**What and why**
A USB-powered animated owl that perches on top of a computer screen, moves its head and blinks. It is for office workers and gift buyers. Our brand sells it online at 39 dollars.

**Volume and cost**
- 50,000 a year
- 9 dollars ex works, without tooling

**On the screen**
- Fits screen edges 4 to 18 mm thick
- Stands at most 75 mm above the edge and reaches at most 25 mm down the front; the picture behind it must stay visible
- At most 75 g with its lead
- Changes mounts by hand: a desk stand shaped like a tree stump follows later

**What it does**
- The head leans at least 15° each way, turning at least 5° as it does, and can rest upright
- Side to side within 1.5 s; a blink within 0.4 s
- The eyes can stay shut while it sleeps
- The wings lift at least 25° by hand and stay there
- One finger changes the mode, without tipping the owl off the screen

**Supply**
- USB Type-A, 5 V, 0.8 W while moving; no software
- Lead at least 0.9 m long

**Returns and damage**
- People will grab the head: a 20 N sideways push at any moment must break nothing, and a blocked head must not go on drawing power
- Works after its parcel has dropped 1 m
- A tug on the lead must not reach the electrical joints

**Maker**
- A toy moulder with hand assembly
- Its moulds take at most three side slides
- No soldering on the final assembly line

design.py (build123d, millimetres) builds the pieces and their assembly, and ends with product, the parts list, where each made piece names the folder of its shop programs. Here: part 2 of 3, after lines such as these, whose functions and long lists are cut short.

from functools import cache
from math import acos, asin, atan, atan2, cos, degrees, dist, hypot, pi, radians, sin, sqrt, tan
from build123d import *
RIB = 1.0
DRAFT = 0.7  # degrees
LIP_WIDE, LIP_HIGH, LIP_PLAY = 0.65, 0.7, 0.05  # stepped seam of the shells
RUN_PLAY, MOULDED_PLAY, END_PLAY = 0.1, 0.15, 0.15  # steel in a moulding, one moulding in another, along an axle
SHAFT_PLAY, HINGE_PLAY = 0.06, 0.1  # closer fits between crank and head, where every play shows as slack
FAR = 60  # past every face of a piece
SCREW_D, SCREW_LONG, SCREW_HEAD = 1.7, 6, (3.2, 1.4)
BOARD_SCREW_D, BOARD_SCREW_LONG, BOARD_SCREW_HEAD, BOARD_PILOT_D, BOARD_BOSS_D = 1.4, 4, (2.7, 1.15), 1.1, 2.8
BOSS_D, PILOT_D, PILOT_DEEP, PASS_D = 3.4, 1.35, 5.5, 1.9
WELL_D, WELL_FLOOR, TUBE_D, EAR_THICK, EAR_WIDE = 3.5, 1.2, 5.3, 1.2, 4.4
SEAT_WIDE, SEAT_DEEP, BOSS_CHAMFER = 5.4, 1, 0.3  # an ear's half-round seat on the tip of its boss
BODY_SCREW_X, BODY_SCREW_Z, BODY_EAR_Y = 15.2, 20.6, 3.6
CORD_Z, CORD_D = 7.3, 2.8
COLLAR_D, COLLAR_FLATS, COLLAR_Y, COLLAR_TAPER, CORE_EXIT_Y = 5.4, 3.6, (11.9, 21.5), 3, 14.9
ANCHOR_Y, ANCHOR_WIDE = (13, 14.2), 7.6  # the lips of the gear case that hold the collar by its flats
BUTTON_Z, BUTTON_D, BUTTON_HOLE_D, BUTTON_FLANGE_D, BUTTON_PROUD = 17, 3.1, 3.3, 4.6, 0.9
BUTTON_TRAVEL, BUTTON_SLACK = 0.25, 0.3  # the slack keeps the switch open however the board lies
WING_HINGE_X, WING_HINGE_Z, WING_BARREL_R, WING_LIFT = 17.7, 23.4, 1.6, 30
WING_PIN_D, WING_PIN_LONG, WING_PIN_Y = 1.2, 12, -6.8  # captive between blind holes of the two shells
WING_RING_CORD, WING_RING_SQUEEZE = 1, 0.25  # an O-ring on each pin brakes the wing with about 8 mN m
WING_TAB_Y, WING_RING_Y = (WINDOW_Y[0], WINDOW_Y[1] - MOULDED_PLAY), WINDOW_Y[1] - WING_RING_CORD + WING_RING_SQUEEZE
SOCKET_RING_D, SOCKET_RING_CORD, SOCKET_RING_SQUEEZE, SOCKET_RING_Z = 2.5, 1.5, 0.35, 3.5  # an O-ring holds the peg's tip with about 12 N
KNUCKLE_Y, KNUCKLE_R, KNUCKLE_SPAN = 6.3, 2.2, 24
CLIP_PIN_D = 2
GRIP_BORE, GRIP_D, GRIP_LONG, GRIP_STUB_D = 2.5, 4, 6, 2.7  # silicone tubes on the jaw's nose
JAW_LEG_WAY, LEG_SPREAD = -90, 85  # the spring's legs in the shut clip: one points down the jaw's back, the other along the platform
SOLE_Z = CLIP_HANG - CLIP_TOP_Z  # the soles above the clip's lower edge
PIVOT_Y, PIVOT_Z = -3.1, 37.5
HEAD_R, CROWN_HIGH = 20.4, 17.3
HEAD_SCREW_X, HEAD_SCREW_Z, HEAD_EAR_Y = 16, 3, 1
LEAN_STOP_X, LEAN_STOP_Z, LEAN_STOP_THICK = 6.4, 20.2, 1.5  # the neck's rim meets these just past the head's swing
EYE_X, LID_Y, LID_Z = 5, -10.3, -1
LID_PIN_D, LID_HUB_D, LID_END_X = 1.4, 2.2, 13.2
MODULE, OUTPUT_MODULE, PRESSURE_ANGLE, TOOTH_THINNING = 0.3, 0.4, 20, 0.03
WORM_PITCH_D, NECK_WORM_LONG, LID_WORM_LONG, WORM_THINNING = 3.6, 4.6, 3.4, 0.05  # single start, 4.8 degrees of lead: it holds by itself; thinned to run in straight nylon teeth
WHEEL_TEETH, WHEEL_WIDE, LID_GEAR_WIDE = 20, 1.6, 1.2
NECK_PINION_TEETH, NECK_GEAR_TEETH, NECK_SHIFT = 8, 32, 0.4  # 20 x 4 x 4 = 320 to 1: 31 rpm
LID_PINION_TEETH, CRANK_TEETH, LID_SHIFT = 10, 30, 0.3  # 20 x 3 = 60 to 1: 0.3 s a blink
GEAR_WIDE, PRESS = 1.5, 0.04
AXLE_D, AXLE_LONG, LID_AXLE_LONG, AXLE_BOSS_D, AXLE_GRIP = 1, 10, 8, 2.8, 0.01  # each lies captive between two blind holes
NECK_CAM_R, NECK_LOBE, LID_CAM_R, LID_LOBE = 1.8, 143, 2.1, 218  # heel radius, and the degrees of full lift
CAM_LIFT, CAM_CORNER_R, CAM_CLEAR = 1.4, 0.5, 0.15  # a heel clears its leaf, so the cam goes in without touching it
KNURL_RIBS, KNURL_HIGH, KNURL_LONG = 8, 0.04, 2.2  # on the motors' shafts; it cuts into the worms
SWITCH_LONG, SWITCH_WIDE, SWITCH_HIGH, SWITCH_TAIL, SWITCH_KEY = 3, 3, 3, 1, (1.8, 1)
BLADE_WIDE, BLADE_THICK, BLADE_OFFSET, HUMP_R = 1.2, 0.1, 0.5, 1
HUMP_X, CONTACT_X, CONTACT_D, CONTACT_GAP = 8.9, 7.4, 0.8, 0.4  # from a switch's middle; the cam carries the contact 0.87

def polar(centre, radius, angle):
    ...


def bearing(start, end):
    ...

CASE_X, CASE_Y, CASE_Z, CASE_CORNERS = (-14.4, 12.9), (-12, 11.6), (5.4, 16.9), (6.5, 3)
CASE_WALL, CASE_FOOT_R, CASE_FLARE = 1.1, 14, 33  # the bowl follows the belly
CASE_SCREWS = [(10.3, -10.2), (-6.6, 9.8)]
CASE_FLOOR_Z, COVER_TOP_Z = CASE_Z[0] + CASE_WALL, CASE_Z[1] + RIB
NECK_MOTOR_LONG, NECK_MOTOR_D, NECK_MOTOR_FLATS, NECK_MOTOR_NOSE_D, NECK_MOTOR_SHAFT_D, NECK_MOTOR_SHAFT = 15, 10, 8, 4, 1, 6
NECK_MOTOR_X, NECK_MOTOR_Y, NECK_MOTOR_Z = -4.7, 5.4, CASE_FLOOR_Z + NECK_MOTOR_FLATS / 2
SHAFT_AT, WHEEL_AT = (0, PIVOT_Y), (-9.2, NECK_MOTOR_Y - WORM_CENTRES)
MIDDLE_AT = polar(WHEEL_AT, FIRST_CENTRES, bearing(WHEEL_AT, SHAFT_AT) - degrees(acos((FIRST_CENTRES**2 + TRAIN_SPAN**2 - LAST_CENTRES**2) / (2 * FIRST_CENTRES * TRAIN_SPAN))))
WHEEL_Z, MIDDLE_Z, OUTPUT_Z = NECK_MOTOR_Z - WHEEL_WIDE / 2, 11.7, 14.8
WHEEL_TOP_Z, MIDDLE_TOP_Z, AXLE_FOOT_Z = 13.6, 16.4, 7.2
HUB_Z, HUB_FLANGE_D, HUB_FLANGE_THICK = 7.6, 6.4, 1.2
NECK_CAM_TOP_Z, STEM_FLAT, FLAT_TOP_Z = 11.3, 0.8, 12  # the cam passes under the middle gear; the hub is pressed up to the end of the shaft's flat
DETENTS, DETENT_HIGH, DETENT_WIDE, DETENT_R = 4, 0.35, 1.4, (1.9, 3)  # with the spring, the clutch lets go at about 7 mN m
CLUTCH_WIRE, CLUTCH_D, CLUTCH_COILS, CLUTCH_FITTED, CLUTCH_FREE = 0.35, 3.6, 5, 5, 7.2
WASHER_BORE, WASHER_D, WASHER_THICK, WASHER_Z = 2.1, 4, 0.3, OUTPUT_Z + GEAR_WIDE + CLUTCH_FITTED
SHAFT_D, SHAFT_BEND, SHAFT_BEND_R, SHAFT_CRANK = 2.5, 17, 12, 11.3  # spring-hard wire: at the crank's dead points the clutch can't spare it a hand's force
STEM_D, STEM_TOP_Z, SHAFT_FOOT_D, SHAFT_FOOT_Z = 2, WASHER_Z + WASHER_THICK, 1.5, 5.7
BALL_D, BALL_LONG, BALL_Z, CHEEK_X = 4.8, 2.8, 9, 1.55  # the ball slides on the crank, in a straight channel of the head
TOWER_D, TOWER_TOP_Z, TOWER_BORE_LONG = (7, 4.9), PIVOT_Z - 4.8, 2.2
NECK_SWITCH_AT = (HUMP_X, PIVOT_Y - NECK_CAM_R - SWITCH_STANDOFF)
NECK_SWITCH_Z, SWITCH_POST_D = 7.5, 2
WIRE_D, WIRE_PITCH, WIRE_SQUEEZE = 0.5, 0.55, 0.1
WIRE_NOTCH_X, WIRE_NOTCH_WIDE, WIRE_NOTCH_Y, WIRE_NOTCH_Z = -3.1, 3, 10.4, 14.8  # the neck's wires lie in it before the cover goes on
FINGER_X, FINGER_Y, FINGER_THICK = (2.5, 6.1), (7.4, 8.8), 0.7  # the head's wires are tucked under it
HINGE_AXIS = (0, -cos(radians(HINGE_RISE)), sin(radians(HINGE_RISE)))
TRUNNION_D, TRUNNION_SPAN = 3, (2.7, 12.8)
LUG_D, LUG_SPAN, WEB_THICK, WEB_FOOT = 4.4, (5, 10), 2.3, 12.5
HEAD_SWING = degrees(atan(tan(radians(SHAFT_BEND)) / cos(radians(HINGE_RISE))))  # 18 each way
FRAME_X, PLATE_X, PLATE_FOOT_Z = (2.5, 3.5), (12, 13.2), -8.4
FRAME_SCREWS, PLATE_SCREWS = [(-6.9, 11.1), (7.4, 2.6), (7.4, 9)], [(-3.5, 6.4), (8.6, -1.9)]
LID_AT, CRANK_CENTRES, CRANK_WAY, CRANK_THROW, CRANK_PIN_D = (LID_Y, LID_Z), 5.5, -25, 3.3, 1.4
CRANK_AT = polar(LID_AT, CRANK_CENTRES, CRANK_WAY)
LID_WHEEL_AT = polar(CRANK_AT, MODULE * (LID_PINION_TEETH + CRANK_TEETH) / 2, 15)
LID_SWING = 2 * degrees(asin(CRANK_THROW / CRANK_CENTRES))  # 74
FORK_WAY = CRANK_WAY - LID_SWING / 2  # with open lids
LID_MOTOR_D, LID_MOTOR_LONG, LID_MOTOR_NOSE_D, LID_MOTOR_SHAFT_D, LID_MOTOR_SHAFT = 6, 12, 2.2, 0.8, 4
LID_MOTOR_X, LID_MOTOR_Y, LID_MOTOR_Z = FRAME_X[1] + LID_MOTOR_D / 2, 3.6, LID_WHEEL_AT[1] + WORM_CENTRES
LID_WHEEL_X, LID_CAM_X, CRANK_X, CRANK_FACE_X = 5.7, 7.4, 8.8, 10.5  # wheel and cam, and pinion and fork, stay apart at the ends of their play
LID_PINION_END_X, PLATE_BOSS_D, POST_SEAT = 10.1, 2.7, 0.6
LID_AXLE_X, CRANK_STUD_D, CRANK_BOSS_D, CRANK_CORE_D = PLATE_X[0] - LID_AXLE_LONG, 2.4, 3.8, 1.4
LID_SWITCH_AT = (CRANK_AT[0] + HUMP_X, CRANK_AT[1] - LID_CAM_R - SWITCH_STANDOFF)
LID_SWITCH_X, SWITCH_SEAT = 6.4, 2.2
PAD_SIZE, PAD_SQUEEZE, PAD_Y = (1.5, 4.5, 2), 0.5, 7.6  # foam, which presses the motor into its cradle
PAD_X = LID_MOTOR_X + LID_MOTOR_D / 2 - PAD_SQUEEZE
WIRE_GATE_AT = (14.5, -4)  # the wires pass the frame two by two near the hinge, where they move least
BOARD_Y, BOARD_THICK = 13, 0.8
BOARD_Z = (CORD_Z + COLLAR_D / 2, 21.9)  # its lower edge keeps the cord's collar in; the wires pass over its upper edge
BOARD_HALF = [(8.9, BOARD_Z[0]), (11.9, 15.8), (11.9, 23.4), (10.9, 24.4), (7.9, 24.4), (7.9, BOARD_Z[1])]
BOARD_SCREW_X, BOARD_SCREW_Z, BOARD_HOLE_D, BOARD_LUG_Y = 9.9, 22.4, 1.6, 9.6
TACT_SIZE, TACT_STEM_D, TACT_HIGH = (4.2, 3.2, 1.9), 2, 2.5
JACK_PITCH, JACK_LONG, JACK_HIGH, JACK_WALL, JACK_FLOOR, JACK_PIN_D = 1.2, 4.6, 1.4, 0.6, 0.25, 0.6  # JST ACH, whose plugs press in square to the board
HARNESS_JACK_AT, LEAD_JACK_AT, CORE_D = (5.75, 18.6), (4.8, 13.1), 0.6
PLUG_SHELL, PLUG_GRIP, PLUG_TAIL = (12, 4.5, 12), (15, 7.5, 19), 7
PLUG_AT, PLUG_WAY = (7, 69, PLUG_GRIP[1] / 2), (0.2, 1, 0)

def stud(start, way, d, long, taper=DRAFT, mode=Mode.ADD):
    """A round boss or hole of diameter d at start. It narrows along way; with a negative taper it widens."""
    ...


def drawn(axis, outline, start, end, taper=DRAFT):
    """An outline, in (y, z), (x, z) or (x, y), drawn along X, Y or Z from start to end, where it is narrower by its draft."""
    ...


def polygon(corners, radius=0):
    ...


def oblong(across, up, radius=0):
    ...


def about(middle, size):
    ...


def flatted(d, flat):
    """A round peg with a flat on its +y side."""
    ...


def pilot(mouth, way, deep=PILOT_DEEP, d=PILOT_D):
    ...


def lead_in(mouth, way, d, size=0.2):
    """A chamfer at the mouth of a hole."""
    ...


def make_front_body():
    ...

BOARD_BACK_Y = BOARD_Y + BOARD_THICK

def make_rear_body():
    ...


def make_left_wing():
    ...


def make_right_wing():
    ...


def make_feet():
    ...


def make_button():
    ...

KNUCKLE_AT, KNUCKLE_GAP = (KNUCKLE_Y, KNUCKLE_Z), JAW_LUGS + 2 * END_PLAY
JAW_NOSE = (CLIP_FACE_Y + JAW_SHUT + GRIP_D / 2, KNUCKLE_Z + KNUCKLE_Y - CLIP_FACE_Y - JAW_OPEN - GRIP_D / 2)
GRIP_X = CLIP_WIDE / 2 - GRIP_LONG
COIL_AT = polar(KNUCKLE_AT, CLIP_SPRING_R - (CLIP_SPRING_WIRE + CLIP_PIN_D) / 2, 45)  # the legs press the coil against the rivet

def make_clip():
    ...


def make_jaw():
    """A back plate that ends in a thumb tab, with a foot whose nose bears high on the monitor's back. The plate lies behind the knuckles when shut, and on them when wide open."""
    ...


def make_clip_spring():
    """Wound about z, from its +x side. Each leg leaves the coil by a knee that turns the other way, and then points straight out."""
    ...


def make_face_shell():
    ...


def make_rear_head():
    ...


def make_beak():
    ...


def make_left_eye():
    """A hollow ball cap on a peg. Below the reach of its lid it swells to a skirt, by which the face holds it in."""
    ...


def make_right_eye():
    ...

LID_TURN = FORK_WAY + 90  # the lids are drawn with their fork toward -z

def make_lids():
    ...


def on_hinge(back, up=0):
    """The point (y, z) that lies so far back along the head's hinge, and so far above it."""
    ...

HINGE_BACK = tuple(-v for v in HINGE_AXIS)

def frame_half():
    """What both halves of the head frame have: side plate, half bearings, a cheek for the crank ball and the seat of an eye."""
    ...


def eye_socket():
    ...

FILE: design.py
def screw_ear(root_x):
    """The ear that a head screw clamps between the shells, and its seat on the face shell's boss; both open outward."""
    grown = 2 * (HEAD_SCREW_X - root_x) * tan(radians(DRAFT))
    add(drawn("X", oblong(about(HEAD_EAR_Y + EAR_THICK / 2, EAR_THICK + grown), about(HEAD_SCREW_Z - 0.2, EAR_WIDE)), root_x, HEAD_SCREW_X + BOSS_D / 2))
    add(drawn("X", oblong((HEAD_EAR_Y - SEAT_DEEP - grown / 2, HEAD_EAR_Y + EAR_THICK / 2), about(HEAD_SCREW_Z, SEAT_WIDE + grown)), root_x, HEAD_SCREW_X))
    stud((HEAD_SCREW_X, HEAD_EAR_Y, HEAD_SCREW_Z), (0, -1, 0), BOSS_D + RUN_PLAY, 2 * SEAT_DEEP, 0, Mode.SUBTRACT)
    with BuildSketch(Plane.XZ) as slot:
        with Locations((HEAD_SCREW_X + 2, HEAD_SCREW_Z)):
            SlotCenterToCenter(4, PASS_D)
    extrude(slot.sketch, amount=-2 * (HEAD_EAR_Y + EAR_THICK), mode=Mode.SUBTRACT)


def switch_key(at):
    return oblong(about(at[0], SWITCH_KEY[0]), about(at[1], SWITCH_KEY[1]))


def post_seat(at, span, deep):
    """A collar on a plate that lies between span, which finds a post and takes its screw."""
    inner, outer = span
    stud((outer, *at), (-1, 0, 0), TUBE_D, outer - inner + deep, 0)
    stud((inner, *at), (-1, 0, 0), BOSS_D + RUN_PLAY, deep, 0, Mode.SUBTRACT)
    lead_in((inner - deep, *at), (1, 0, 0), BOSS_D + RUN_PLAY, 0.15)
    stud((inner, *at), (1, 0, 0), PASS_D, outer - inner, 0, Mode.SUBTRACT)


def make_gear_frame():
    can_y, can_z = (LID_MOTOR_Y, LID_MOTOR_Y + LID_MOTOR_LONG), about(LID_MOTOR_Z, LID_MOTOR_D)
    with BuildPart() as frame:
        add(frame_half())
        for at in FRAME_SCREWS:
            stud((-FRAME_X[0], *at), (1, 0, 0), BOSS_D, 2 * FRAME_X[0], -DRAFT)
        for at in PLATE_SCREWS:
            stud((PLATE_X[0], *at), (-1, 0, 0), BOSS_D, PLATE_X[0] - FRAME_X[1], -DRAFT)
        for at, d, top in ((LID_WHEEL_AT, AXLE_BOSS_D, LID_WHEEL_X), (CRANK_AT, CRANK_BOSS_D, LID_CAM_X)):
            stud((FRAME_X[1], *at), (1, 0, 0), d, top - END_PLAY - FRAME_X[1])
        for z in ((can_z[0] - RIB, can_z[0] + 0.03), (can_z[1] - 0.03, can_z[1] + RIB)):  # motor cradle
            add(drawn("X", oblong((can_y[0] + 1, can_y[1] - 3), z), FRAME_X[1], LID_MOTOR_X + 0.8))
        for y in ((can_y[0] - RIB, can_y[0]), (can_y[1], can_y[1] + RIB)):
            add(drawn("X", oblong(y, about(LID_MOTOR_Z, 3)), FRAME_X[1], FRAME_X[1] + 1.3, 0))
        low_z, high_z = about(LID_SWITCH_AT[1], SWITCH_SEAT)  # the switch's bracket slants out, clear of the neck's tower
        bracket = [(FRAME_X[0], high_z + 2.8), (FRAME_X[1], high_z + 2.8), (LID_SWITCH_X, high_z), (LID_SWITCH_X, low_z), (LID_SWITCH_X - 1.4, low_z), (FRAME_X[0], high_z + 1.8)]
        add(drawn("Y", polygon(bracket), *about(LID_SWITCH_AT[0], SWITCH_SEAT), 0))
        add(drawn("X", switch_key(LID_SWITCH_AT), LID_SWITCH_X, LID_SWITCH_X + SWITCH_HIGH - 0.2, 0))
        stud((FRAME_X[1], *CRANK_AT), (1, 0, 0), CRANK_STUD_D, CRANK_FACE_X - END_PLAY - FRAME_X[1], 0)
        stud((FRAME_X[0], *CRANK_AT), (1, 0, 0), CRANK_CORE_D, LID_WHEEL_X - FRAME_X[0], mode=Mode.SUBTRACT)  # cores out the stud's boss
        stud((LID_AXLE_X, *LID_WHEEL_AT), (1, 0, 0), AXLE_D - AXLE_GRIP, LID_AXLE_LONG, 0, Mode.SUBTRACT)
        for at in FRAME_SCREWS:
            pilot((-FRAME_X[0], *at), (1, 0, 0))
        for at in PLATE_SCREWS:
            pilot((PLATE_X[0], *at), (-1, 0, 0))
        add(drawn("X", oblong((WIRE_GATE_AT[0] - WIRE_D, HEAD_R), about(WIRE_GATE_AT[1], 2 * WIRE_D)), *FRAME_X, 0), mode=Mode.SUBTRACT)  # the wires are laid in from behind
        eye_socket()
    return frame.part


def make_side_frame():
    """The mirror half. Its shelf ends in the saddle of the lids' pin, which opens the opposite way to their fork; its tongue pinches the wires in the other half."""
    tongue_y, tongue_z = WIRE_GATE_AT[0] + WIRE_D - WIRE_SQUEEZE, WIRE_GATE_AT[1]
    with BuildSketch() as saddle:
        add(Pos(*LID_AT) * polygon([(2.6, 0.6), (-1.7, 0.6), (-1.7, -0.9), (-0.9, -1.7), (0.9, -1.7), (2.6, -0.6)]))
        with Locations(polar(LID_AT, -2, FORK_WAY)):
            SlotCenterToCenter(4, LID_PIN_D + MOULDED_PLAY, rotation=FORK_WAY, mode=Mode.SUBTRACT)
    with BuildPart() as frame:
        add(frame_half())
        add(drawn("X", oblong((LID_Y + LID_HUB_D / 2 + 0.4, HEAD_EAR_Y + EAR_THICK), about(LID_Z, 1.4)), FRAME_X[1], PLATE_X[1]))
        add(drawn("X", oblong(about(HEAD_EAR_Y + EAR_THICK / 2, EAR_THICK), (LID_Z, HEAD_SCREW_Z)), FRAME_X[1], PLATE_X[1]))
        add(drawn("X", saddle.sketch, *PLATE_X, 0))
        screw_ear(FRAME_X[1])
        for at in FRAME_SCREWS:
            post_seat(at, FRAME_X, POST_SEAT)
        add(drawn("X", oblong((tongue_y - 0.1, tongue_y + 1.4), about(tongue_z, 2 * WIRE_D + 0.05)), FRAME_X[0], -FRAME_X[1] - RIB / 2))
        chamfer(frame.edges().group_by(Axis.X)[0].sort_by(Axis.Y)[0], RIB / 2)
        eye_socket()
        mirror(about=Plane.YZ, mode=Mode.REPLACE)
    return frame.part


def make_gear_plate():
    (top_y, top_z), (rear_y, rear_z) = PLATE_SCREWS
    with BuildPart() as plate:
        add(drawn("X", polygon([(LID_Y - 1.6, LID_Z + 0.9), (LID_Y - 1.6, LID_Z - 0.9), (-8.5, -7), (-3, PLATE_FOOT_Z), (rear_y - 3, PLATE_FOOT_Z), (rear_y + 2.2, rear_z - 2.2), (rear_y + 2.2, 4.6), (top_y + 1, top_z + 2.2), (top_y - 2.2, top_z + 1.6)], 1.2), *PLATE_X, 0))
        stud((PLATE_X[0], *LID_WHEEL_AT), (-1, 0, 0), PLATE_BOSS_D, PLATE_X[0] - LID_PINION_END_X - END_PLAY, 0)
        add(drawn("X", oblong(about(PAD_Y, PAD_SIZE[1]), about(LID_MOTOR_Z, EAR_THICK)), PLATE_X[0], PAD_X + PAD_SIZE[0], 0))  # carries the foam pad
        stud((PLATE_X[0], *LID_SWITCH_AT), (-1, 0, 0), SWITCH_POST_D, PLATE_X[0] - LID_SWITCH_X - SWITCH_HIGH - LIP_PLAY, 0)  # keeps the switch on its key
        screw_ear(PLATE_X[1])
        stud((LID_AXLE_X, *LID_WHEEL_AT), (1, 0, 0), AXLE_D + RUN_PLAY / 2, LID_AXLE_LONG + RUN_PLAY, 0, Mode.SUBTRACT)
        lead_in((LID_PINION_END_X + END_PLAY, *LID_WHEEL_AT), (1, 0, 0), AXLE_D + RUN_PLAY / 2, 0.15)
        stud((PLATE_X[0], *LID_AT), (1, 0, 0), LID_PIN_D + MOULDED_PLAY, PLATE_X[1] - PLATE_X[0], 0, Mode.SUBTRACT)
        lead_in((PLATE_X[0], *LID_AT), (1, 0, 0), LID_PIN_D + MOULDED_PLAY)
        for at in PLATE_SCREWS:
            post_seat(at, PLATE_X, POST_SEAT)
    return plate.part


# ==== Gears

def teeth(module, count, shift=0):
    """Involute teeth; the first points along +x."""
    pitch = module * count / 2
    base = pitch * cos(radians(PRESSURE_ANGLE))
    root, tip = pitch + module * (shift - 1.25), pitch + module * (shift + (0.85 if shift > 0 else 1))
    involute = lambda r: tan(acos(base / r)) - acos(base / r)
    thick = module * (pi / 2 + 2 * shift * tan(radians(PRESSURE_ANGLE))) - TOOTH_THINNING
    half = lambda r: degrees(thick / (2 * pitch) + involute(pitch) - involute(max(r, base)))
    start = max(base, root + 0.02)
    with BuildSketch() as outline:
        with BuildLine():
            for k in range(count):
                flank = lambda r, side, k=k: polar((0, 0), r, 360 * k / count + side * half(r))
                for side in (-1, 1):
                    Line(flank(root, side), flank(start, side))
                    ThreePointArc(*(flank(r, side) for r in (start, (2 * start + tip) / 3, tip)))
                Line(flank(tip, -1), flank(tip, 1))
                Line(flank(root, 1), flank(root, -1, k + 1))
        make_face()
    return outline.sketch


def compound_gear(wheel, wide, pinion, long):
    with BuildPart() as gear:
        extrude(wheel, amount=wide, dir=(0, 0, 1))
        extrude(pinion, amount=long, dir=(0, 0, 1))
        stud((0, 0, 0), (0, 0, 1), AXLE_D + RUN_PLAY, long, 0, Mode.SUBTRACT)
        lead_in((0, 0, 0), (0, 0, 1), AXLE_D + RUN_PLAY)
    return gear.part


def make_neck_wheel():
    return compound_gear(teeth(MODULE, WHEEL_TEETH), WHEEL_WIDE, teeth(MODULE, NECK_PINION_TEETH, NECK_SHIFT), WHEEL_TOP_Z - WHEEL_Z)


def make_middle_gear():
    return compound_gear(teeth(MODULE, NECK_GEAR_TEETH, -NECK_SHIFT), GEAR_WIDE, teeth(OUTPUT_MODULE, NECK_PINION_TEETH, NECK_SHIFT), MIDDLE_TOP_Z - MIDDLE_Z)


def make_lid_wheel():
    return compound_gear(teeth(MODULE, WHEEL_TEETH), LID_GEAR_WIDE, teeth(MODULE, LID_PINION_TEETH, LID_SHIFT), LID_PINION_END_X - LID_WHEEL_X)


def cam(heel_r, lobe):
    """A heel and a lobe about +y, both round about the origin, with straight flanks between them."""
    flank = degrees(acos(heel_r / (heel_r + CAM_LIFT)))
    with BuildSketch() as outline:
        with BuildLine():
            nose = CenterArc((0, 0), heel_r + CAM_LIFT, 90 - lobe / 2, lobe)
            heel = CenterArc((0, 0), heel_r, 90 + lobe / 2 + flank, 360 - lobe - 2 * flank)
            Line(nose @ 1, heel @ 0)
            Line(heel @ 1, nose @ 0)
        make_face()
        fillet(outline.vertices().sort_by_distance((0, 0, 0))[-2:], CAM_CORNER_R)
    return outline.sketch


CRANK_PIN_WAY = FORK_WAY - 90  # the fork is tangent to the pin's circle when the lids are open
LID_COAST = 25  # degrees of the crank from a change of its switch until it stands
LID_LOBE_PASS = 270 - LID_SWING / 2 - LID_COAST  # the crank runs clockwise; so far on, in the middle of the lids' opening, the lobe faces the leaf
LID_CAM_TURN = 180 + LID_LOBE_PASS - CRANK_PIN_WAY


def make_crank_gear():
    """Its pin stands off centre toward +x. Its cam shuts the leaf switch as the lids are shut, and frees it as they are open again."""
    teeth_z, face_z = CRANK_X - LID_CAM_X, CRANK_FACE_X - LID_CAM_X
    with BuildPart() as gear:
        extrude(Rot(0, 0, LID_CAM_TURN) * cam(LID_CAM_R, LID_LOBE), amount=teeth_z, dir=(0, 0, 1))
        extrude(Pos(0, 0, teeth_z) * teeth(MODULE, CRANK_TEETH, -LID_SHIFT), amount=LID_GEAR_WIDE, dir=(0, 0, 1))
        stud((0, 0, teeth_z), (0, 0, 1), 2 * CRANK_THROW + CRANK_PIN_D + 0.04, face_z - teeth_z, 0)  # keeps the fork off the teeth
        stud((CRANK_THROW, 0, face_z), (0, 0, 1), CRANK_PIN_D, PLATE_X[0] - END_PLAY - CRANK_FACE_X, 0)
        stud((0, 0, 0), (0, 0, 1), CRANK_STUD_D + MOULDED_PLAY, face_z, 0, Mode.SUBTRACT)
        lead_in((0, 0, 0), (0, 0, 1), CRANK_STUD_D + MOULDED_PLAY, 0.15)
    return gear.part


def detents(z, play=0):
    """Radial ridges of the slip clutch, standing on z."""
    ridge = drawn("X", polygon([(-DETENT_WIDE / 2, z), (DETENT_WIDE / 2, z), (0.1, z + DETENT_HIGH), (-0.1, z + DETENT_HIGH)]), DETENT_R[0] - play, DETENT_R[1] + play, 0)
    return [Rot(0, 0, 360 * k / DETENTS) * ridge for k in range(DETENTS)]


def make_output_gear():
    with BuildPart() as gear:
        extrude(teeth(OUTPUT_MODULE, NECK_GEAR_TEETH, -NECK_SHIFT), amount=GEAR_WIDE, dir=(0, 0, 1))
        stud((0, 0, 0), (0, 0, 1), STEM_D + RUN_PLAY, GEAR_WIDE, 0, Mode.SUBTRACT)
        add(detents(0, RUN_PLAY), mode=Mode.SUBTRACT)
    return gear.part


def make_clutch_hub():
    """Its cam shuts the leaf switch while the head leans to the owl's left: the switch changes as the head passes upright. The flat in its bore sets the cam to the shaft's bend."""
    long, step = OUTPUT_Z - HUB_Z, FLAT_TOP_Z - HUB_Z
    with BuildPart() as hub:
        extrude(cam(NECK_CAM_R, NECK_LOBE), amount=NECK_CAM_TOP_Z - HUB_Z, dir=(0, 0, 1))
        stud((0, 0, 0), (0, 0, 1), 2 * NECK_CAM_R, long, 0)
        stud((0, 0, long), (0, 0, -1), HUB_FLANGE_D, HUB_FLANGE_THICK, 0)
        add(detents(long))
        add(drawn("Z", flatted(STEM_D - PRESS, STEM_FLAT - PRESS / 2), 0, step, 0), mode=Mode.SUBTRACT)
        stud((0, 0, step), (0, 0, 1), STEM_D - PRESS, long, 0, Mode.SUBTRACT)
        lead_in((0, 0, long), (0, 0, -1), STEM_D)
    return hub.part


WORM_LEAD = pi * MODULE
NECK_WORM_OUT, LID_WORM_OUT = NECK_MOTOR_X - WHEEL_AT[0], LID_MOTOR_Y - LID_WHEEL_AT[0]  # from a motor's face to the middle of its worm


def worm_on(shaft_d, long, shaft_end):
    """Right-handed, centred on its origin; a groove crosses +x at z = 0. It is pressed on until the shaft bottoms in its bore."""
    pitch_r, slope = WORM_PITCH_D / 2, tan(radians(PRESSURE_ANGLE))
    half = lambda r: WORM_LEAD / 4 + WORM_THINNING / 2 + (r - pitch_r) * slope
    root, past = pitch_r - 1.25 * MODULE, pitch_r + MODULE + 0.1
    with BuildPart() as groove:
        with BuildSketch(Plane.XZ):
            add(polygon([(root, -half(root)), (past, -half(past)), (past, half(past)), (root, half(root))]))
        sweep(path=Edge.make_helix(WORM_LEAD, WORM_LEAD, pitch_r), is_frenet=True)
    with BuildPart() as worm:
        Cylinder(pitch_r + MODULE, long, rotation=(0, 0, 90))
        for turn in range(-4, 4):
            add(Pos(0, 0, turn * WORM_LEAD) * groove.part, mode=Mode.SUBTRACT)
        stud((0, 0, shaft_end), (0, 0, -1), shaft_d, long, 0, Mode.SUBTRACT)
        lead_in((0, 0, -long / 2), (0, 0, 1), shaft_d, 0.1)
    return worm.part


def make_neck_worm():
    return worm_on(NECK_MOTOR_SHAFT_D, NECK_WORM_LONG, NECK_MOTOR_SHAFT - NECK_WORM_OUT)


def make_lid_worm():
    return worm_on(LID_MOTOR_SHAFT_D, LID_WORM_LONG, LID_MOTOR_SHAFT - LID_WORM_OUT)


# ==== Neck

def make_neck_shaft():
    """Its origin is the bend; the crank end leans toward -x. Its stem is ground down, with a shoulder for the clutch's washer, a flat for the hub, and a foot."""
    tangent = SHAFT_BEND_R * tan(radians(SHAFT_BEND / 2))
    foot_z, hub_z, flat_z, shoulder_z = (z - PIVOT_Z for z in (SHAFT_FOOT_Z, HUB_Z, FLAT_TOP_Z, STEM_TOP_Z))
    with BuildPart() as shaft:
        with BuildLine(Plane.XZ) as path:
            stem = Line((0, shoulder_z), (0, -tangent))
            bend = JernArc(stem @ 1, stem % 1, SHAFT_BEND_R, SHAFT_BEND)
            Line(bend @ 1, polar((0, 0), SHAFT_CRANK, 90 + SHAFT_BEND))
        with BuildSketch(Plane.XY.offset(shoulder_z)):
            Circle(SHAFT_D / 2)
        sweep(path=path.line)
        stud((0, 0, flat_z), (0, 0, 1), STEM_D, shoulder_z - flat_z, 0)
        add(drawn("Z", flatted(STEM_D, STEM_FLAT), hub_z, flat_z, 0))
        stud((0, 0, foot_z), (0, 0, 1), SHAFT_FOOT_D, hub_z - foot_z, 0)
        ends = shaft.faces().filter_by(GeomType.PLANE).sort_by(Axis.Z)
        chamfer([*ends[0].edges(), *ends[-1].edges()], 0.2)
    return shaft.part


def make_crank_ball():
    with BuildPart() as ball:
        Sphere(BALL_D / 2)
        Box(BALL_D + 1, BALL_D + 1, BALL_LONG, mode=Mode.INTERSECT)
        Cylinder((SHAFT_D + SHAFT_PLAY) / 2, BALL_D, mode=Mode.SUBTRACT)
        chamfer(ball.faces().filter_by(GeomType.CYLINDER).edges().filter_by(GeomType.CIRCLE), 0.15)
    return ball.part


def make_clutch_spring():
    with BuildPart() as spring:
        stud((0, 0, 0), (0, 0, 1), CLUTCH_D, CLUTCH_FITTED, 0)
        stud((0, 0, 0), (0, 0, 1), CLUTCH_D - 2 * CLUTCH_WIRE, CLUTCH_FITTED, 0, Mode.SUBTRACT)
    return spring.part


def case_outline(inset=0):
    with BuildSketch() as outline:
        add(oblong((CASE_X[0] + inset, CASE_X[1] - inset), (CASE_Y[0] + inset, CASE_Y[1] - inset)))
        for end, radius in zip((0, -1), CASE_CORNERS):
            fillet(outline.vertices().group_by(Axis.X)[end], radius - inset)
    return outline.sketch


@cache
def case_form(inset):
    with BuildPart() as form:
        add(drawn("Z", case_outline(inset), CASE_Z[1], CASE_Z[0] + inset))
        stud((0, 0, CASE_Z[0] + inset), (0, 0, 1), 2 * CASE_FOOT_R - inset, CASE_Z[1], -CASE_FLARE, Mode.INTERSECT)
    return form.part


def wire_notch():
    return drawn("Z", oblong(about(WIRE_NOTCH_X, WIRE_NOTCH_WIDE), (WIRE_NOTCH_Y, BOARD_Y)), WIRE_NOTCH_Z, COVER_TOP_Z, -DRAFT)


def make_neck_case():
    can_x, can_y = (NECK_MOTOR_X, NECK_MOTOR_X + NECK_MOTOR_LONG), about(NECK_MOTOR_Y, NECK_MOTOR_D)
    with BuildPart() as fittings:
        for at in CASE_SCREWS:
            stud((*at, CASE_Z[1]), (0, 0, -1), BOSS_D, CASE_Z[1] - CASE_Z[0], -DRAFT)
        for at, d, top in ((WHEEL_AT, AXLE_BOSS_D, WHEEL_Z), (MIDDLE_AT, AXLE_BOSS_D, MIDDLE_Z), (SHAFT_AT, 2 * NECK_CAM_R, HUB_Z)):
            stud((*at, top - END_PLAY), (0, 0, -1), d, top - CASE_Z[0], -DRAFT)
        add(drawn("Z", oblong((can_x[0] - EAR_THICK, can_x[0] + 0.04), (can_y[0] + 1.5, CASE_Y[1])), CASE_FLOOR_Z - 0.2, NECK_MOTOR_Z + 1))  # motor cradle
        add(drawn("Z", oblong((can_x[1], CASE_X[1]), about(NECK_MOTOR_Y, EAR_THICK)), CASE_FLOOR_Z - 0.2, NECK_MOTOR_Z - 1.2))
        add(drawn("Z", oblong((can_x[1] - 6, can_x[1] - 1), (can_y[0] - EAR_THICK, can_y[0] + 0.04)), CASE_FLOOR_Z - 0.2, NECK_MOTOR_Z + 1))
        add(drawn("Z", oblong(about(NECK_SWITCH_AT[0], SWITCH_SEAT), about(NECK_SWITCH_AT[1], SWITCH_SEAT)), CASE_FLOOR_Z - 0.2, NECK_SWITCH_Z, 0))
        add(drawn("Z", switch_key(NECK_SWITCH_AT), NECK_SWITCH_Z, NECK_SWITCH_Z + SWITCH_HIGH - 0.2, 0))
        add(case_form(RIB / 2), mode=Mode.INTERSECT)
        with BuildSketch(Plane.YZ.offset(can_x[0] - 2 * RIB)):
            with Locations((NECK_MOTOR_Y, NECK_MOTOR_Z + 2)):
                SlotCenterToCenter(4, NECK_MOTOR_NOSE_D + 0.04, rotation=90)
        extrude(amount=3 * RIB, mode=Mode.SUBTRACT)
    pocket_y, pocket_d = COLLAR_Y[0] - RUN_PLAY, COLLAR_D + RUN_PLAY
    with BuildPart() as anchor:  # the cord's collar drops in from above; the board lies on the pocket's two sides
        add(drawn("Z", oblong(about(0, ANCHOR_WIDE), (CASE_Y[1] - RIB, BOARD_Y)), BOARD_Z[0] + RIB, CASE_Z[0]))
        add(drawn("Z", oblong(about(0, ANCHOR_WIDE), (CASE_Y[1] - RIB, ANCHOR_Y[1])), BOARD_Z[0] - LIP_PLAY, CASE_Z[0]))
        add(drawn("Z", oblong(about(0, pocket_d), (pocket_y, ANCHOR_Y[0])), CORD_Z, CASE_Z[1], 0), mode=Mode.SUBTRACT)
        stud((0, pocket_y, CORD_Z), (0, 1, 0), pocket_d, ANCHOR_Y[0] - pocket_y, 0, Mode.SUBTRACT)
        add(drawn("Z", oblong(about(0, COLLAR_FLATS), (ANCHOR_Y[0], ANCHOR_Y[1])), 0, CASE_Z[1], 0), mode=Mode.SUBTRACT)
        add(drawn("Z", oblong(about(0, ANCHOR_WIDE), (CASE_Y[1] - RIB, pocket_y - LIP_PLAY)), BOARD_Z[0], CASE_Z[1]))
        stud((0, 0, CASE_Z[0]), (0, 0, 1), 2 * CASE_FOOT_R, CASE_Z[1], -CASE_FLARE, Mode.INTERSECT)
    with BuildPart() as case:
        add(case_form(0))
        add(anchor.part)
        add(case_form(CASE_WALL), mode=Mode.SUBTRACT)
        add(fittings.part)
        for at in (WHEEL_AT, MIDDLE_AT):
            stud((*at, AXLE_FOOT_Z), (0, 0, 1), AXLE_D - AXLE_GRIP, AXLE_LONG, 0, Mode.SUBTRACT)
        stud((*SHAFT_AT, CASE_Z[0]), (0, 0, 1), SHAFT_FOOT_D + SHAFT_PLAY, HUB_Z, 0, Mode.SUBTRACT)
        lead_in((*SHAFT_AT, HUB_Z - END_PLAY), (0, 0, -1), SHAFT_FOOT_D + SHAFT_PLAY)
        add(wire_notch(), mode=Mode.SUBTRACT)
        for at in CASE_SCREWS:
            pilot((*at, CASE_Z[1]), (0, 0, -1), CASE_Z[1] - CASE_FLOOR_Z - 2 * CASE_WALL)
    return case.part


FINGER_Z = COVER_TOP_Z + WIRE_D - WIRE_SQUEEZE  # its underside

def make_neck_cover():
    """Lid of the gear case, with the tower that carries the shaft's upper bearing and the head's hinge."""
    from_pivot = lambda y, z: (PIVOT_Y + y, PIVOT_Z + z)
    ear_y, room_z = (BODY_EAR_Y, BODY_EAR_Y + EAR_THICK), STEM_TOP_Z + END_PLAY
    with BuildPart() as cover:
        add(drawn("Z", case_outline(), CASE_Z[1], COVER_TOP_Z, 0))
        for side in (-1, 1):
            ear_x, lug_x = about(side * BODY_SCREW_X, SEAT_WIDE), side * BOARD_SCREW_X
            add(drawn("Z", oblong(sorted((side * (CASE_X[1] - 1), side * (BODY_SCREW_X + SEAT_WIDE / 2))), (ear_y[0] - 3, ear_y[1])), CASE_Z[1], COVER_TOP_Z, 0))
            add(drawn("Z", oblong(ear_x, ear_y), COVER_TOP_Z, BODY_SCREW_Z + 0.7, 0))
            add(drawn("Z", oblong(ear_x, (ear_y[0] - SEAT_DEEP, ear_y[0])), COVER_TOP_Z, BODY_SCREW_Z, 0))
            stud((side * BODY_SCREW_X, ear_y[0], BODY_SCREW_Z), (0, -1, 0), BOSS_D + RUN_PLAY, SEAT_DEEP, 0, Mode.SUBTRACT)
            stay = [(BOARD_LUG_Y - 3, COVER_TOP_Z), (BOARD_LUG_Y + 1.2, COVER_TOP_Z), (BOARD_Y, BOARD_SCREW_Z - RIB), (BOARD_LUG_Y, BOARD_SCREW_Z - RIB)]
            add(drawn("X", polygon(stay), *about(lug_x, EAR_THICK), 0))
            stud((lug_x, BOARD_Y, BOARD_SCREW_Z), (0, -1, 0), BOARD_BOSS_D, BOARD_Y - BOARD_LUG_Y, -DRAFT)
            pilot((lug_x, BOARD_Y, BOARD_SCREW_Z), (0, -1, 0), BOARD_Y - BOARD_LUG_Y, BOARD_PILOT_D)
            with BuildSketch(Plane.XZ):
                with Locations((side * BODY_SCREW_X, BODY_SCREW_Z + 2)):
                    SlotCenterToCenter(4, PASS_D, rotation=90)
            extrude(amount=-2 * ear_y[1], mode=Mode.SUBTRACT)
        with BuildSketch(Plane.XZ.offset(-PIVOT_Y)):
            add(polygon([(0, COVER_TOP_Z), (TOWER_D[0] / 2, COVER_TOP_Z), (TOWER_D[1] / 2, TOWER_TOP_Z), (0, TOWER_TOP_Z)]))
        revolve(axis=Axis((*SHAFT_AT, 0), (0, 0, 1)))
        fillet(cover.faces().filter_by(GeomType.CONE).edges().group_by(Axis.Z)[0], RIB / 2)
        web = [on_hinge(LUG_SPAN[0]), on_hinge(LUG_SPAN[0], -3.4), (1.8, TOWER_TOP_Z - PIVOT_Z - 0.2), (2.4, -WEB_FOOT), on_hinge(LUG_SPAN[1], -3), on_hinge(LUG_SPAN[1])]
        add(drawn("X", polygon([from_pivot(*p) for p in web]), *about(0, WEB_THICK), 0))
        stud((0, *from_pivot(*on_hinge(LUG_SPAN[0]))), HINGE_BACK, LUG_D, LUG_SPAN[1] - LUG_SPAN[0], 0)
        stud((0, *from_pivot(*on_hinge(TRUNNION_SPAN[0]))), HINGE_BACK, TRUNNION_D, TRUNNION_SPAN[1] - TRUNNION_SPAN[0], 0)
        for at, d, top in ((WHEEL_AT, AXLE_BOSS_D, WHEEL_TOP_Z), (MIDDLE_AT, AXLE_BOSS_D - 0.4, MIDDLE_TOP_Z)):
            stud((*at, CASE_Z[1]), (0, 0, -1), d, CASE_Z[1] - top - END_PLAY)
            stud((*at, AXLE_FOOT_Z), (0, 0, 1), AXLE_D + RUN_PLAY / 2, AXLE_LONG + RUN_PLAY, 0, Mode.SUBTRACT)
            lead_in((*at, top + END_PLAY), (0, 0, 1), AXLE_D + RUN_PLAY / 2, 0.15)
        add(drawn("Z", oblong((NECK_MOTOR_X + 2, NECK_MOTOR_X + NECK_MOTOR_LONG - 4), about(NECK_MOTOR_Y + 0.6, EAR_THICK)), CASE_Z[1], NECK_MOTOR_Z + NECK_MOTOR_FLATS / 2))  # holds the motor down
        stud((*NECK_SWITCH_AT, CASE_Z[1]), (0, 0, -1), SWITCH_POST_D, CASE_Z[1] - NECK_SWITCH_Z - SWITCH_HIGH - LIP_PLAY)  # keeps the switch on its key
        add(drawn("Z", oblong(about(0, 2 * LEAN_STOP_X), about(PIVOT_Y, LEAN_STOP_THICK)), COVER_TOP_Z, LEAN_STOP_Z))
        stud((*SHAFT_AT, room_z), (0, 0, -1), WASHER_D + 0.3, room_z - CASE_Z[1], -2 * DRAFT, Mode.SUBTRACT)
        stud((*SHAFT_AT, room_z), (0, 0, 1), SHAFT_D + 0.5, TOWER_TOP_Z - TOWER_BORE_LONG - room_z, DRAFT, Mode.SUBTRACT)
        stud((*SHAFT_AT, TOWER_TOP_Z), (0, 0, -1), SHAFT_D + SHAFT_PLAY, TOWER_BORE_LONG, 0, Mode.SUBTRACT)
        lead_in((*SHAFT_AT, TOWER_TOP_Z), (0, 0, -1), SHAFT_D + SHAFT_PLAY)
        for at in CASE_SCREWS:
            stud((*at, COVER_TOP_Z), (0, 0, -1), PASS_D, RIB, 0, Mode.SUBTRACT)
        add(wire_notch(), mode=Mode.SUBTRACT)
        (tip_x, root_x), top_z = FINGER_X, FINGER_Z + FINGER_THICK
        finger = [(tip_x, top_z), (tip_x, FINGER_Z + 0.2), (tip_x + 0.6, FINGER_Z - 0.25), (tip_x + 0.9, FINGER_Z - 0.25), (tip_x + 0.9, FINGER_Z), (root_x, FINGER_Z), (root_x, COVER_TOP_Z), (root_x + RIB, COVER_TOP_Z), (root_x + RIB, top_z)]
        add(drawn("Z", oblong(FINGER_X, about(sum(FINGER_Y) / 2, FINGER_Y[1] - FINGER_Y[0] + 0.4)), CASE_Z[1], COVER_TOP_Z, 0), mode=Mode.SUBTRACT)
        add(drawn("Y", polygon(finger), *FINGER_Y, 0))
    return cover.part


def make_board():
    """Its x is the body's -x and its y the body's z; the parts stand on its top, toward the owl's back."""
    with BuildPart() as board:
        add(drawn("Z", polygon([*BOARD_HALF, *((-x, z) for x, z in BOARD_HALF[::-1])]), 0, BOARD_THICK, 0))
        for side in (-1, 1):
            stud((side * BOARD_SCREW_X, BOARD_SCREW_Z, 0), (0, 0, 1), BOARD_HOLE_D, BOARD_THICK, 0, Mode.SUBTRACT)
    return board.part


# ==== Bought parts

def make_screw(d, long, head):
    """Pan head, cross recess, thread-forming."""
    with BuildPart() as screw:
        stud((0, 0, 0), (0, 0, 1), *head, 0)
        fillet(screw.edges().group_by(Axis.Z)[-1], d / 3)
        with BuildSketch(Plane.XY.offset(head[1])):
            Rectangle(d, d / 4)
            Rectangle(d / 4, d)
        extrude(amount=-d / 2, mode=Mode.SUBTRACT)
        stud((0, 0, 0), (0, 0, -1), d, long - 0.8 * d, 0)
        stud((0, 0, 0.8 * d - long), (0, 0, -1), d, 0.8 * d, 27)
    return screw.part


def make_pin(d, long):
    with BuildPart() as pin:
        stud((0, 0, 0), (0, 0, 1), d, long, 0)
        chamfer(pin.edges().filter_by(GeomType.CIRCLE), d / 10)
    return pin.part


def make_rivet():
    """The hinge pin of the clip, as set."""
    with BuildPart() as rivet:
        for z, way in ((0, 1), (-KNUCKLE_SPAN, -1)):
            stud((0, 0, z), (0, 0, way), 1.75 * CLIP_PIN_D, 0.6 * CLIP_PIN_D, 0)
        fillet([*rivet.edges().group_by(Axis.Z)[0], *rivet.edges().group_by(Axis.Z)[-1]], 1.1)
        stud((0, 0, 0), (0, 0, -1), CLIP_PIN_D, KNUCKLE_SPAN, 0)
    return rivet.part


def make_o_ring(bore, cord):
    with BuildPart() as ring:
        Torus((bore + cord) / 2, cord / 2)
    return ring.part


def make_ring(bore, d, long):
    """A washer, or a length of tube."""
    with BuildPart() as ring:
        stud((0, 0, 0), (0, 0, 1), d, long, 0)
        stud((0, 0, 0), (0, 0, 1), bore, long, 0, Mode.SUBTRACT)
    return ring.part


def jack_outline(poles, play=0):
    """The outline of a plug, with its key; the wires leave toward -y."""
    wide = (poles + 0.5) * JACK_PITCH + play
    with BuildSketch() as outline:
        add(oblong(about(0, wide), (-JACK_LONG / 2, JACK_LONG / 2 - 2 * JACK_WALL)))
        add(oblong((wide / 2 - JACK_WALL, wide / 2), (0, JACK_LONG / 2 - JACK_WALL)))
    return outline.sketch


def jack_pins(poles, d, mode):
    for k in range(poles):
        stud(((k - (poles - 1) / 2) * JACK_PITCH, 0, JACK_FLOOR), (0, 0, 1), d, JACK_HIGH - 2 * JACK_FLOOR, 0, mode)


def make_jack(poles):
    with BuildPart() as jack:
        add(drawn("Z", oblong(about(0, (poles + 0.5) * JACK_PITCH + 2 * JACK_WALL), about(0, JACK_LONG)), 0, JACK_HIGH, 0))
        add(drawn("Z", jack_outline(poles, LIP_PLAY), JACK_FLOOR, JACK_HIGH, 0), mode=Mode.SUBTRACT)
        jack_pins(poles, JACK_PIN_D, Mode.ADD)
    return jack.part


def make_jack_plug(poles):
    with BuildPart() as plug:
        add(drawn("Z", jack_outline(poles), JACK_FLOOR, JACK_HIGH, 0))
        jack_pins(poles, JACK_PIN_D - PRESS, Mode.SUBTRACT)
    return plug.part


def make_motor_pad():
    with BuildPart() as pad:
        Box(*PAD_SIZE, align=(Align.MIN, Align.CENTER, Align.CENTER))
    return pad.part


def make_neck_motor():
    """Flat can, size M20: the front face on z = 0, the flats across y."""
    with BuildPart() as can:
        with BuildSketch():
            Circle(NECK_MOTOR_D / 2)
            Rectangle(NECK_MOTOR_D, NECK_MOTOR_FLATS, mode=Mode.INTERSECT)
        extrude(amount=-NECK_MOTOR_LONG)
        stud((0, 0, 0), (0, 0, 1), NECK_MOTOR_NOSE_D, RIB, 0)
        with Locations(*((x, 2, -NECK_MOTOR_LONG - 0.6) for x in (-2, 2))):
            Box(1, 0.2, 1.2)  # solder tags
        stud((0, 0, RIB), (0, 0, -1), NECK_MOTOR_SHAFT_D + 0.06, NECK_MOTOR_LONG - 1, 0, Mode.SUBTRACT)
    return can.part


def make_lid_motor():
    """Coreless, 6 x 12: the front face on z = 0."""
    with BuildPart() as can:
        stud((0, 0, 0), (0, 0, -1), LID_MOTOR_D, LID_MOTOR_LONG, 0)
        fillet(can.edges().filter_by(GeomType.CIRCLE), 0.4)
        stud((0, 0, 0), (0, 0, 1), LID_MOTOR_NOSE_D, 0.5, 0)
        stud((0, 0, 0.5), (0, 0, -1), LID_MOTOR_SHAFT_D + 0.06, LID_MOTOR_LONG - 1.5, 0, Mode.SUBTRACT)
    return can.part


def make_rotor(d, inside, outside):
    """The motor's shaft, with a straight knurl on its end."""
    with BuildPart() as rotor:
        stud((0, 0, -inside), (0, 0, 1), d, inside + outside, 0)
        chamfer(rotor.edges().group_by(Axis.Z)[-1], 0.1)
        with BuildSketch(Plane.XY.offset(outside - 0.3)):
            with PolarLocations(d / 2 - KNURL_HIGH, KNURL_RIBS):
                RegularPolygon(2 * KNURL_HIGH, 4)
        extrude(amount=-KNURL_LONG)
    return rotor.part


def blade(offset, start, end):
    return drawn("Z", oblong((start, end), about(offset, BLADE_THICK)), *about(SWITCH_HIGH / 2, BLADE_WIDE), 0)


def make_leaf_switch():
    """Base, solder tails and fixed contact; the leaves point toward -x."""
    with BuildPart() as base:
        add(drawn("Z", oblong(about(0, SWITCH_LONG), about(0, SWITCH_WIDE), 0.3), 0, SWITCH_HIGH, 0))
        add(drawn("Z", oblong(about(0, SWITCH_KEY[0] - PRESS), about(0, SWITCH_KEY[1] - PRESS)), 0, SWITCH_HIGH, 0), mode=Mode.SUBTRACT)
        for side in (-1, 1):
            add(blade(side * 2 * BLADE_OFFSET, SWITCH_LONG / 2, SWITCH_LONG / 2 + SWITCH_TAIL))
        add(blade(-BLADE_OFFSET, -CONTACT_X - CONTACT_D, -SWITCH_LONG / 2))
        stud((-CONTACT_X, -BLADE_OFFSET, SWITCH_HIGH / 2), (0, 1, 0), CONTACT_D, 2 * BLADE_OFFSET - BLADE_THICK / 2 - CONTACT_GAP, 0)
        add(make_switch_leaf(), mode=Mode.SUBTRACT)
    return base.part


def make_switch_leaf():
    """The moving leaf, whose end is formed to a hump for the cam."""
    with BuildSketch() as hump:
        with Locations((-HUMP_X, BLADE_OFFSET)):
            Circle(HUMP_R)
            Circle(HUMP_R - BLADE_THICK, mode=Mode.SUBTRACT)
            Rectangle(FAR, FAR, align=(Align.CENTER, Align.MIN), mode=Mode.INTERSECT)
    with BuildPart() as leaf:
        add(blade(BLADE_OFFSET, HUMP_R - BLADE_THICK - HUMP_X, -SWITCH_LONG / 3))
        add(drawn("Z", hump.sketch, *about(SWITCH_HIGH / 2, BLADE_WIDE), 0))
    return leaf.part


def make_tact_switch():
    with BuildPart() as switch:
        Box(*TACT_SIZE, align=(Align.CENTER, Align.CENTER, Align.MIN))
        stud((0, 0, TACT_SIZE[2]), (0, 0, -1), TACT_STEM_D + RUN_PLAY, 0.8 + BUTTON_TRAVEL, 0, Mode.SUBTRACT)
    return switch.part


def make_tact_stem():
    with BuildPart() as stem:
        stud((0, 0, TACT_HIGH), (0, 0, -1), TACT_STEM_D, TACT_HIGH - TACT_SIZE[2] + 0.8, 0)
    return stem.part


def make_cord_collar():
    """Moulded on the cord, along y. Two flats take its twist and the flange before them its pull; the cores come up out of a groove."""
    taper_y = COLLAR_Y[1] - COLLAR_TAPER
    with BuildPart() as collar:
        stud((0, COLLAR_Y[0], 0), (0, 1, 0), COLLAR_D, taper_y - COLLAR_Y[0], 0)
        stud((0, taper_y, 0), (0, 1, 0), COLLAR_D, COLLAR_TAPER, 17)
        for side in (-1, 1):
            add(drawn("Z", oblong(sorted((side * COLLAR_FLATS / 2, side * COLLAR_D)), ANCHOR_Y), -COLLAR_D, COLLAR_D, 0), mode=Mode.SUBTRACT)
        add(drawn("Z", oblong(about(0, 2.5 * CORE_D), (COLLAR_Y[0], CORE_EXIT_Y + CORE_D)), COLLAR_D / 2 - CORE_D, COLLAR_D, 0), mode=Mode.SUBTRACT)
    return collar.part


def make_plug_grip():
    wide, high, long = PLUG_GRIP
    with BuildPart() as grip:
        add(drawn("Z", oblong(about(0, wide), about(0, high), 2), 0, -long, 0))
        fillet(grip.edges().group_by(Axis.Z)[0], 1.5)
        stud((0, 0, -long), (0, 0, -1), CORD_D + 2.4, PLUG_TAIL, 6)
    return grip.part


def make_plug_shell():
    """USB Type-A, 12 x 4.5, with its tongue."""
    wide, high, long = PLUG_SHELL
    with BuildPart() as shell:
        add(drawn("Z", oblong(about(0, wide), about(0, high), 0.5), 0, long, 0))
        add(drawn("Z", oblong(about(0, wide - 0.6), (0, high / 2 - 0.3)), long - 9, long, 0), mode=Mode.SUBTRACT)
        with Locations(*((x, high / 2, long - 6.2) for x in (-2.8, 2.8))):
            Box(2.3, 1, 2.3, mode=Mode.SUBTRACT)
    return shell.part



def meshed(at, count, mate_at, mate_count, mate_turn):
    """The turn of a gear whose teeth fall into the gaps of its mate."""
    way = bearing(mate_at, at)
    return way + 180 + (180 + (way - mate_turn) * mate_count) / count


def worm_turn(wheel_turn, way):
    """The turn of a worm, from its +x toward the wheel, that brings a groove to the wheel's tooth. The worm lies at way from the wheel and points counterclockwise round it."""
    return -(wheel_turn - way) * WHEEL_TEETH


MIDDLE_TURN = meshed(MIDDLE_AT, NECK_PINION_TEETH, SHAFT_AT, NECK_GEAR_TEETH, 0)
WHEEL_TURN = meshed(WHEEL_AT, NECK_PINION_TEETH, MIDDLE_AT, NECK_GEAR_TEETH, MIDDLE_TURN)
LID_WHEEL_TURN = meshed(LID_WHEEL_AT, LID_PINION_TEETH, CRANK_AT, CRANK_TEETH, CRANK_PIN_WAY)

OWL = Pos(0, 0, SOLE_Z)
PIVOT = OWL * Pos(0, PIVOT_Y, PIVOT_Z)
HEAD = PIVOT * Location((0, 0, 0), HINGE_AXIS, HEAD_SWING)
CRANK_END = PIVOT * Rot(0, -SHAFT_BEND, 0)


def facing(frame, origin, z_dir, x_dir=None):
    return frame * Plane(origin, x_dir=x_dir, z_dir=z_dir).location


def upright(at, z, turn=0):
    return OWL * Pos(*at, z) * Rot(0, 0, turn)


def across(at, x, turn=0):
    return facing(HEAD, (x, *at), (1, 0, 0), (0, 1, 0)) * Rot(0, 0, turn)


NECK_MOTOR = facing(OWL, (NECK_MOTOR_X, NECK_MOTOR_Y, NECK_MOTOR_Z), (-1, 0, 0), (0, -1, 0))
LID_MOTOR = facing(HEAD, (LID_MOTOR_X, LID_MOTOR_Y, LID_MOTOR_Z), (0, -1, 0), (0, 0, -1))
NECK_SWITCH, LID_SWITCH = upright(NECK_SWITCH_AT, NECK_SWITCH_Z), across(LID_SWITCH_AT, LID_SWITCH_X)
BOARD = facing(OWL, (0, BOARD_Y, 0), (0, 1, 0), (-1, 0, 0))
TACT = BOARD * Pos(0, BUTTON_Z, BOARD_THICK) * Rot(0, 0, 90)
NECK_JACK, LID_JACK = (BOARD * Pos(side * HARNESS_JACK_AT[0], HARNESS_JACK_AT[1], BOARD_THICK) * Rot(0, 0, 180) for side in (1, -1))
LEAD_JACK = BOARD * Pos(-LEAD_JACK_AT[0], LEAD_JACK_AT[1], BOARD_THICK) * Rot(0, 0, 90)
PLUG = facing(Location(), PLUG_AT, PLUG_WAY, (-PLUG_WAY[1], PLUG_WAY[0], 0))
CLIP_SPRING = facing(OWL, (0, *COIL_AT), (-1, 0, 0), (0, *polar((0, 0), 1, JAW_LEG_WAY)))

if __name__ == "__main__":
    screw, board_screw = make_screw(SCREW_D, SCREW_LONG, SCREW_HEAD), make_screw(BOARD_SCREW_D, BOARD_SCREW_LONG, BOARD_SCREW_HEAD)
    axle, leaf_switch, switch_leaf = make_pin(AXLE_D, AXLE_LONG), make_leaf_switch(), make_switch_leaf()
    grip, harness_socket, harness_plug = make_ring(GRIP_BORE, GRIP_D, GRIP_LONG), make_jack(4), make_jack_plug(4)
    assembly = Compound(children=[
        OWL * make_clip(),  # Clip-1
        OWL * make_jaw(),  # Clip jaw-1
        *[facing(OWL, (side * GRIP_X, *JAW_NOSE), (side, 0, 0)) * grip for side in (1, -1)],  # Jaw grip
        facing(OWL, (KNUCKLE_SPAN / 2, *KNUCKLE_AT), (1, 0, 0)) * make_rivet(),  # Clip rivet-1
        CLIP_SPRING * make_clip_spring(),  # Clip spring-1
        OWL * make_feet(),  # Feet-1
        OWL * Pos(0, 0, SOCKET_RING_Z + SOCKET_RING_CORD / 2) * make_o_ring(SOCKET_RING_D, SOCKET_RING_CORD),  # Socket ring-1
        OWL * make_front_body(),  # Front body-1
        OWL * make_rear_body(),  # Rear body-1
        OWL * make_left_wing(),  # Left wing-1
        OWL * make_right_wing(),  # Right wing-1
        *[facing(OWL, (side * WING_HINGE_X, WING_PIN_Y, WING_HINGE_Z), (0, 1, 0)) * make_pin(WING_PIN_D, WING_PIN_LONG) for side in (1, -1)],  # Wing pin
        *[facing(OWL, (side * WING_HINGE_X, WING_RING_Y + WING_RING_CORD / 2, WING_HINGE_Z), (0, 1, 0)) * make_o_ring(WING_PIN_D, WING_RING_CORD) for side in (1, -1)],  # Wing ring
        *[facing(OWL, (side * BODY_SCREW_X, BODY_EAR_Y + EAR_THICK + WELL_FLOOR, BODY_SCREW_Z), (0, 1, 0)) * screw for side in (-1, 1)],  # Body screw
        BOARD * make_board(),  # Board-1
        *[facing(OWL, (side * BOARD_SCREW_X, BOARD_BACK_Y, BOARD_SCREW_Z), (0, 1, 0)) * board_screw for side in (-1, 1)],  # Board screw
        *[place * harness_socket for place in (NECK_JACK, LID_JACK)],  # Harness socket
        *[place * harness_plug for place in (NECK_JACK, LID_JACK)],  # Harness plug
        LEAD_JACK * make_jack(2),  # Lead socket-1
        LEAD_JACK * make_jack_plug(2),  # Lead plug-1
        TACT * make_tact_switch(),  # Tact switch-1
        TACT * make_tact_stem(),  # Tact stem-1
        TACT * Pos(0, 0, TACT_HIGH) * make_button(),  # Button-1
        OWL * Pos(0, 0, CORD_Z) * make_cord_collar(),  # Cord collar-1
        PLUG * make_plug_grip(),  # Plug grip-1
        PLUG * make_plug_shell(),  # Plug shell-1
        OWL * make_neck_case(),  # Neck case-1
        OWL * make_neck_cover(),  # Neck cover-1
        *[upright(at, COVER_TOP_Z) * screw for at in CASE_SCREWS],  # Case screw
        NECK_MOTOR * make_neck_motor(),  # Neck motor-1
        NECK_MOTOR * make_rotor(NECK_MOTOR_SHAFT_D, NECK_MOTOR_LONG - 3, NECK_MOTOR_SHAFT),  # Neck rotor-1
        NECK_MOTOR * Pos(0, 0, NECK_WORM_OUT) * Rot(0, 0, worm_turn(WHEEL_TURN, 90)) * make_neck_worm(),  # Neck worm-1
        *[upright(at, AXLE_FOOT_Z) * axle for at in (WHEEL_AT, MIDDLE_AT)],  # Axle
        upright(WHEEL_AT, WHEEL_Z, WHEEL_TURN) * make_neck_wheel(),  # Neck wheel-1
        upright(MIDDLE_AT, MIDDLE_Z, MIDDLE_TURN) * make_middle_gear(),  # Middle gear-1
        upright(SHAFT_AT, OUTPUT_Z) * make_output_gear(),  # Output gear-1
        upright(SHAFT_AT, HUB_Z) * make_clutch_hub(),  # Clutch hub-1
        upright(SHAFT_AT, OUTPUT_Z + GEAR_WIDE) * make_clutch_spring(),  # Clutch spring-1
        upright(SHAFT_AT, WASHER_Z) * make_ring(WASHER_BORE, WASHER_D, WASHER_THICK),  # Clutch washer-1
        PIVOT * make_neck_shaft(),  # Neck shaft-1
        CRANK_END * Pos(0, 0, BALL_Z) * make_crank_ball(),  # Crank ball-1
        NECK_SWITCH * leaf_switch,  # Leaf switch-1
        NECK_SWITCH * switch_leaf,  # Switch leaf-1
        HEAD * make_gear_frame(),  # Gear frame-1
        HEAD * make_side_frame(),  # Side frame-1
        HEAD * make_gear_plate(),  # Gear plate-1
        HEAD * Pos(PAD_X, PAD_Y, LID_MOTOR_Z) * make_motor_pad(),  # Motor pad-1
        *[facing(HEAD, (-FRAME_X[1], *at), (-1, 0, 0)) * screw for at in FRAME_SCREWS],  # Frame screw
        *[across(at, PLATE_X[1]) * screw for at in PLATE_SCREWS],  # Plate screw
        LID_MOTOR * make_lid_motor(),  # Lid motor-1
        LID_MOTOR * make_rotor(LID_MOTOR_SHAFT_D, LID_MOTOR_LONG - 3, LID_MOTOR_SHAFT),  # Lid rotor-1
        LID_MOTOR * Pos(0, 0, LID_WORM_OUT) * Rot(0, 0, worm_turn(LID_WHEEL_TURN, 90)) * make_lid_worm(),  # Lid worm-1
        across(LID_WHEEL_AT, LID_AXLE_X) * make_pin(AXLE_D, LID_AXLE_LONG),  # Lid axle-1
        across(LID_WHEEL_AT, LID_WHEEL_X, LID_WHEEL_TURN) * make_lid_wheel(),  # Lid wheel-1
        across(CRANK_AT, LID_CAM_X, CRANK_PIN_WAY) * make_crank_gear(),  # Crank gear-1
        LID_SWITCH * leaf_switch,  # Leaf switch-2
        LID_SWITCH * switch_leaf,  # Switch leaf-2
        HEAD * make_left_eye(),  # Left eye-1
        HEAD * make_right_eye(),  # Right eye-1
        HEAD * Pos(0, *LID_AT) * Rot(LID_TURN, 0, 0) * make_lids(),  # Lids-1
        HEAD * make_face_shell(),  # Face shell-1
        HEAD * make_beak(),  # Beak-1
        HEAD * make_rear_head(),  # Rear head-1
        *[facing(HEAD, (side * HEAD_SCREW_X, HEAD_EAR_Y + EAR_THICK + WELL_FLOOR, HEAD_SCREW_Z), (0, 1, 0)) * screw for side in (-1, 1)],  # Head screw
    ])

    GREY, CREAM, AMBER, NATURAL, BLACK = "#a9a69c plastic", "#ecead8 plastic", "#5e2c0c plastic", "#f3f1ea plastic", "black plastic"
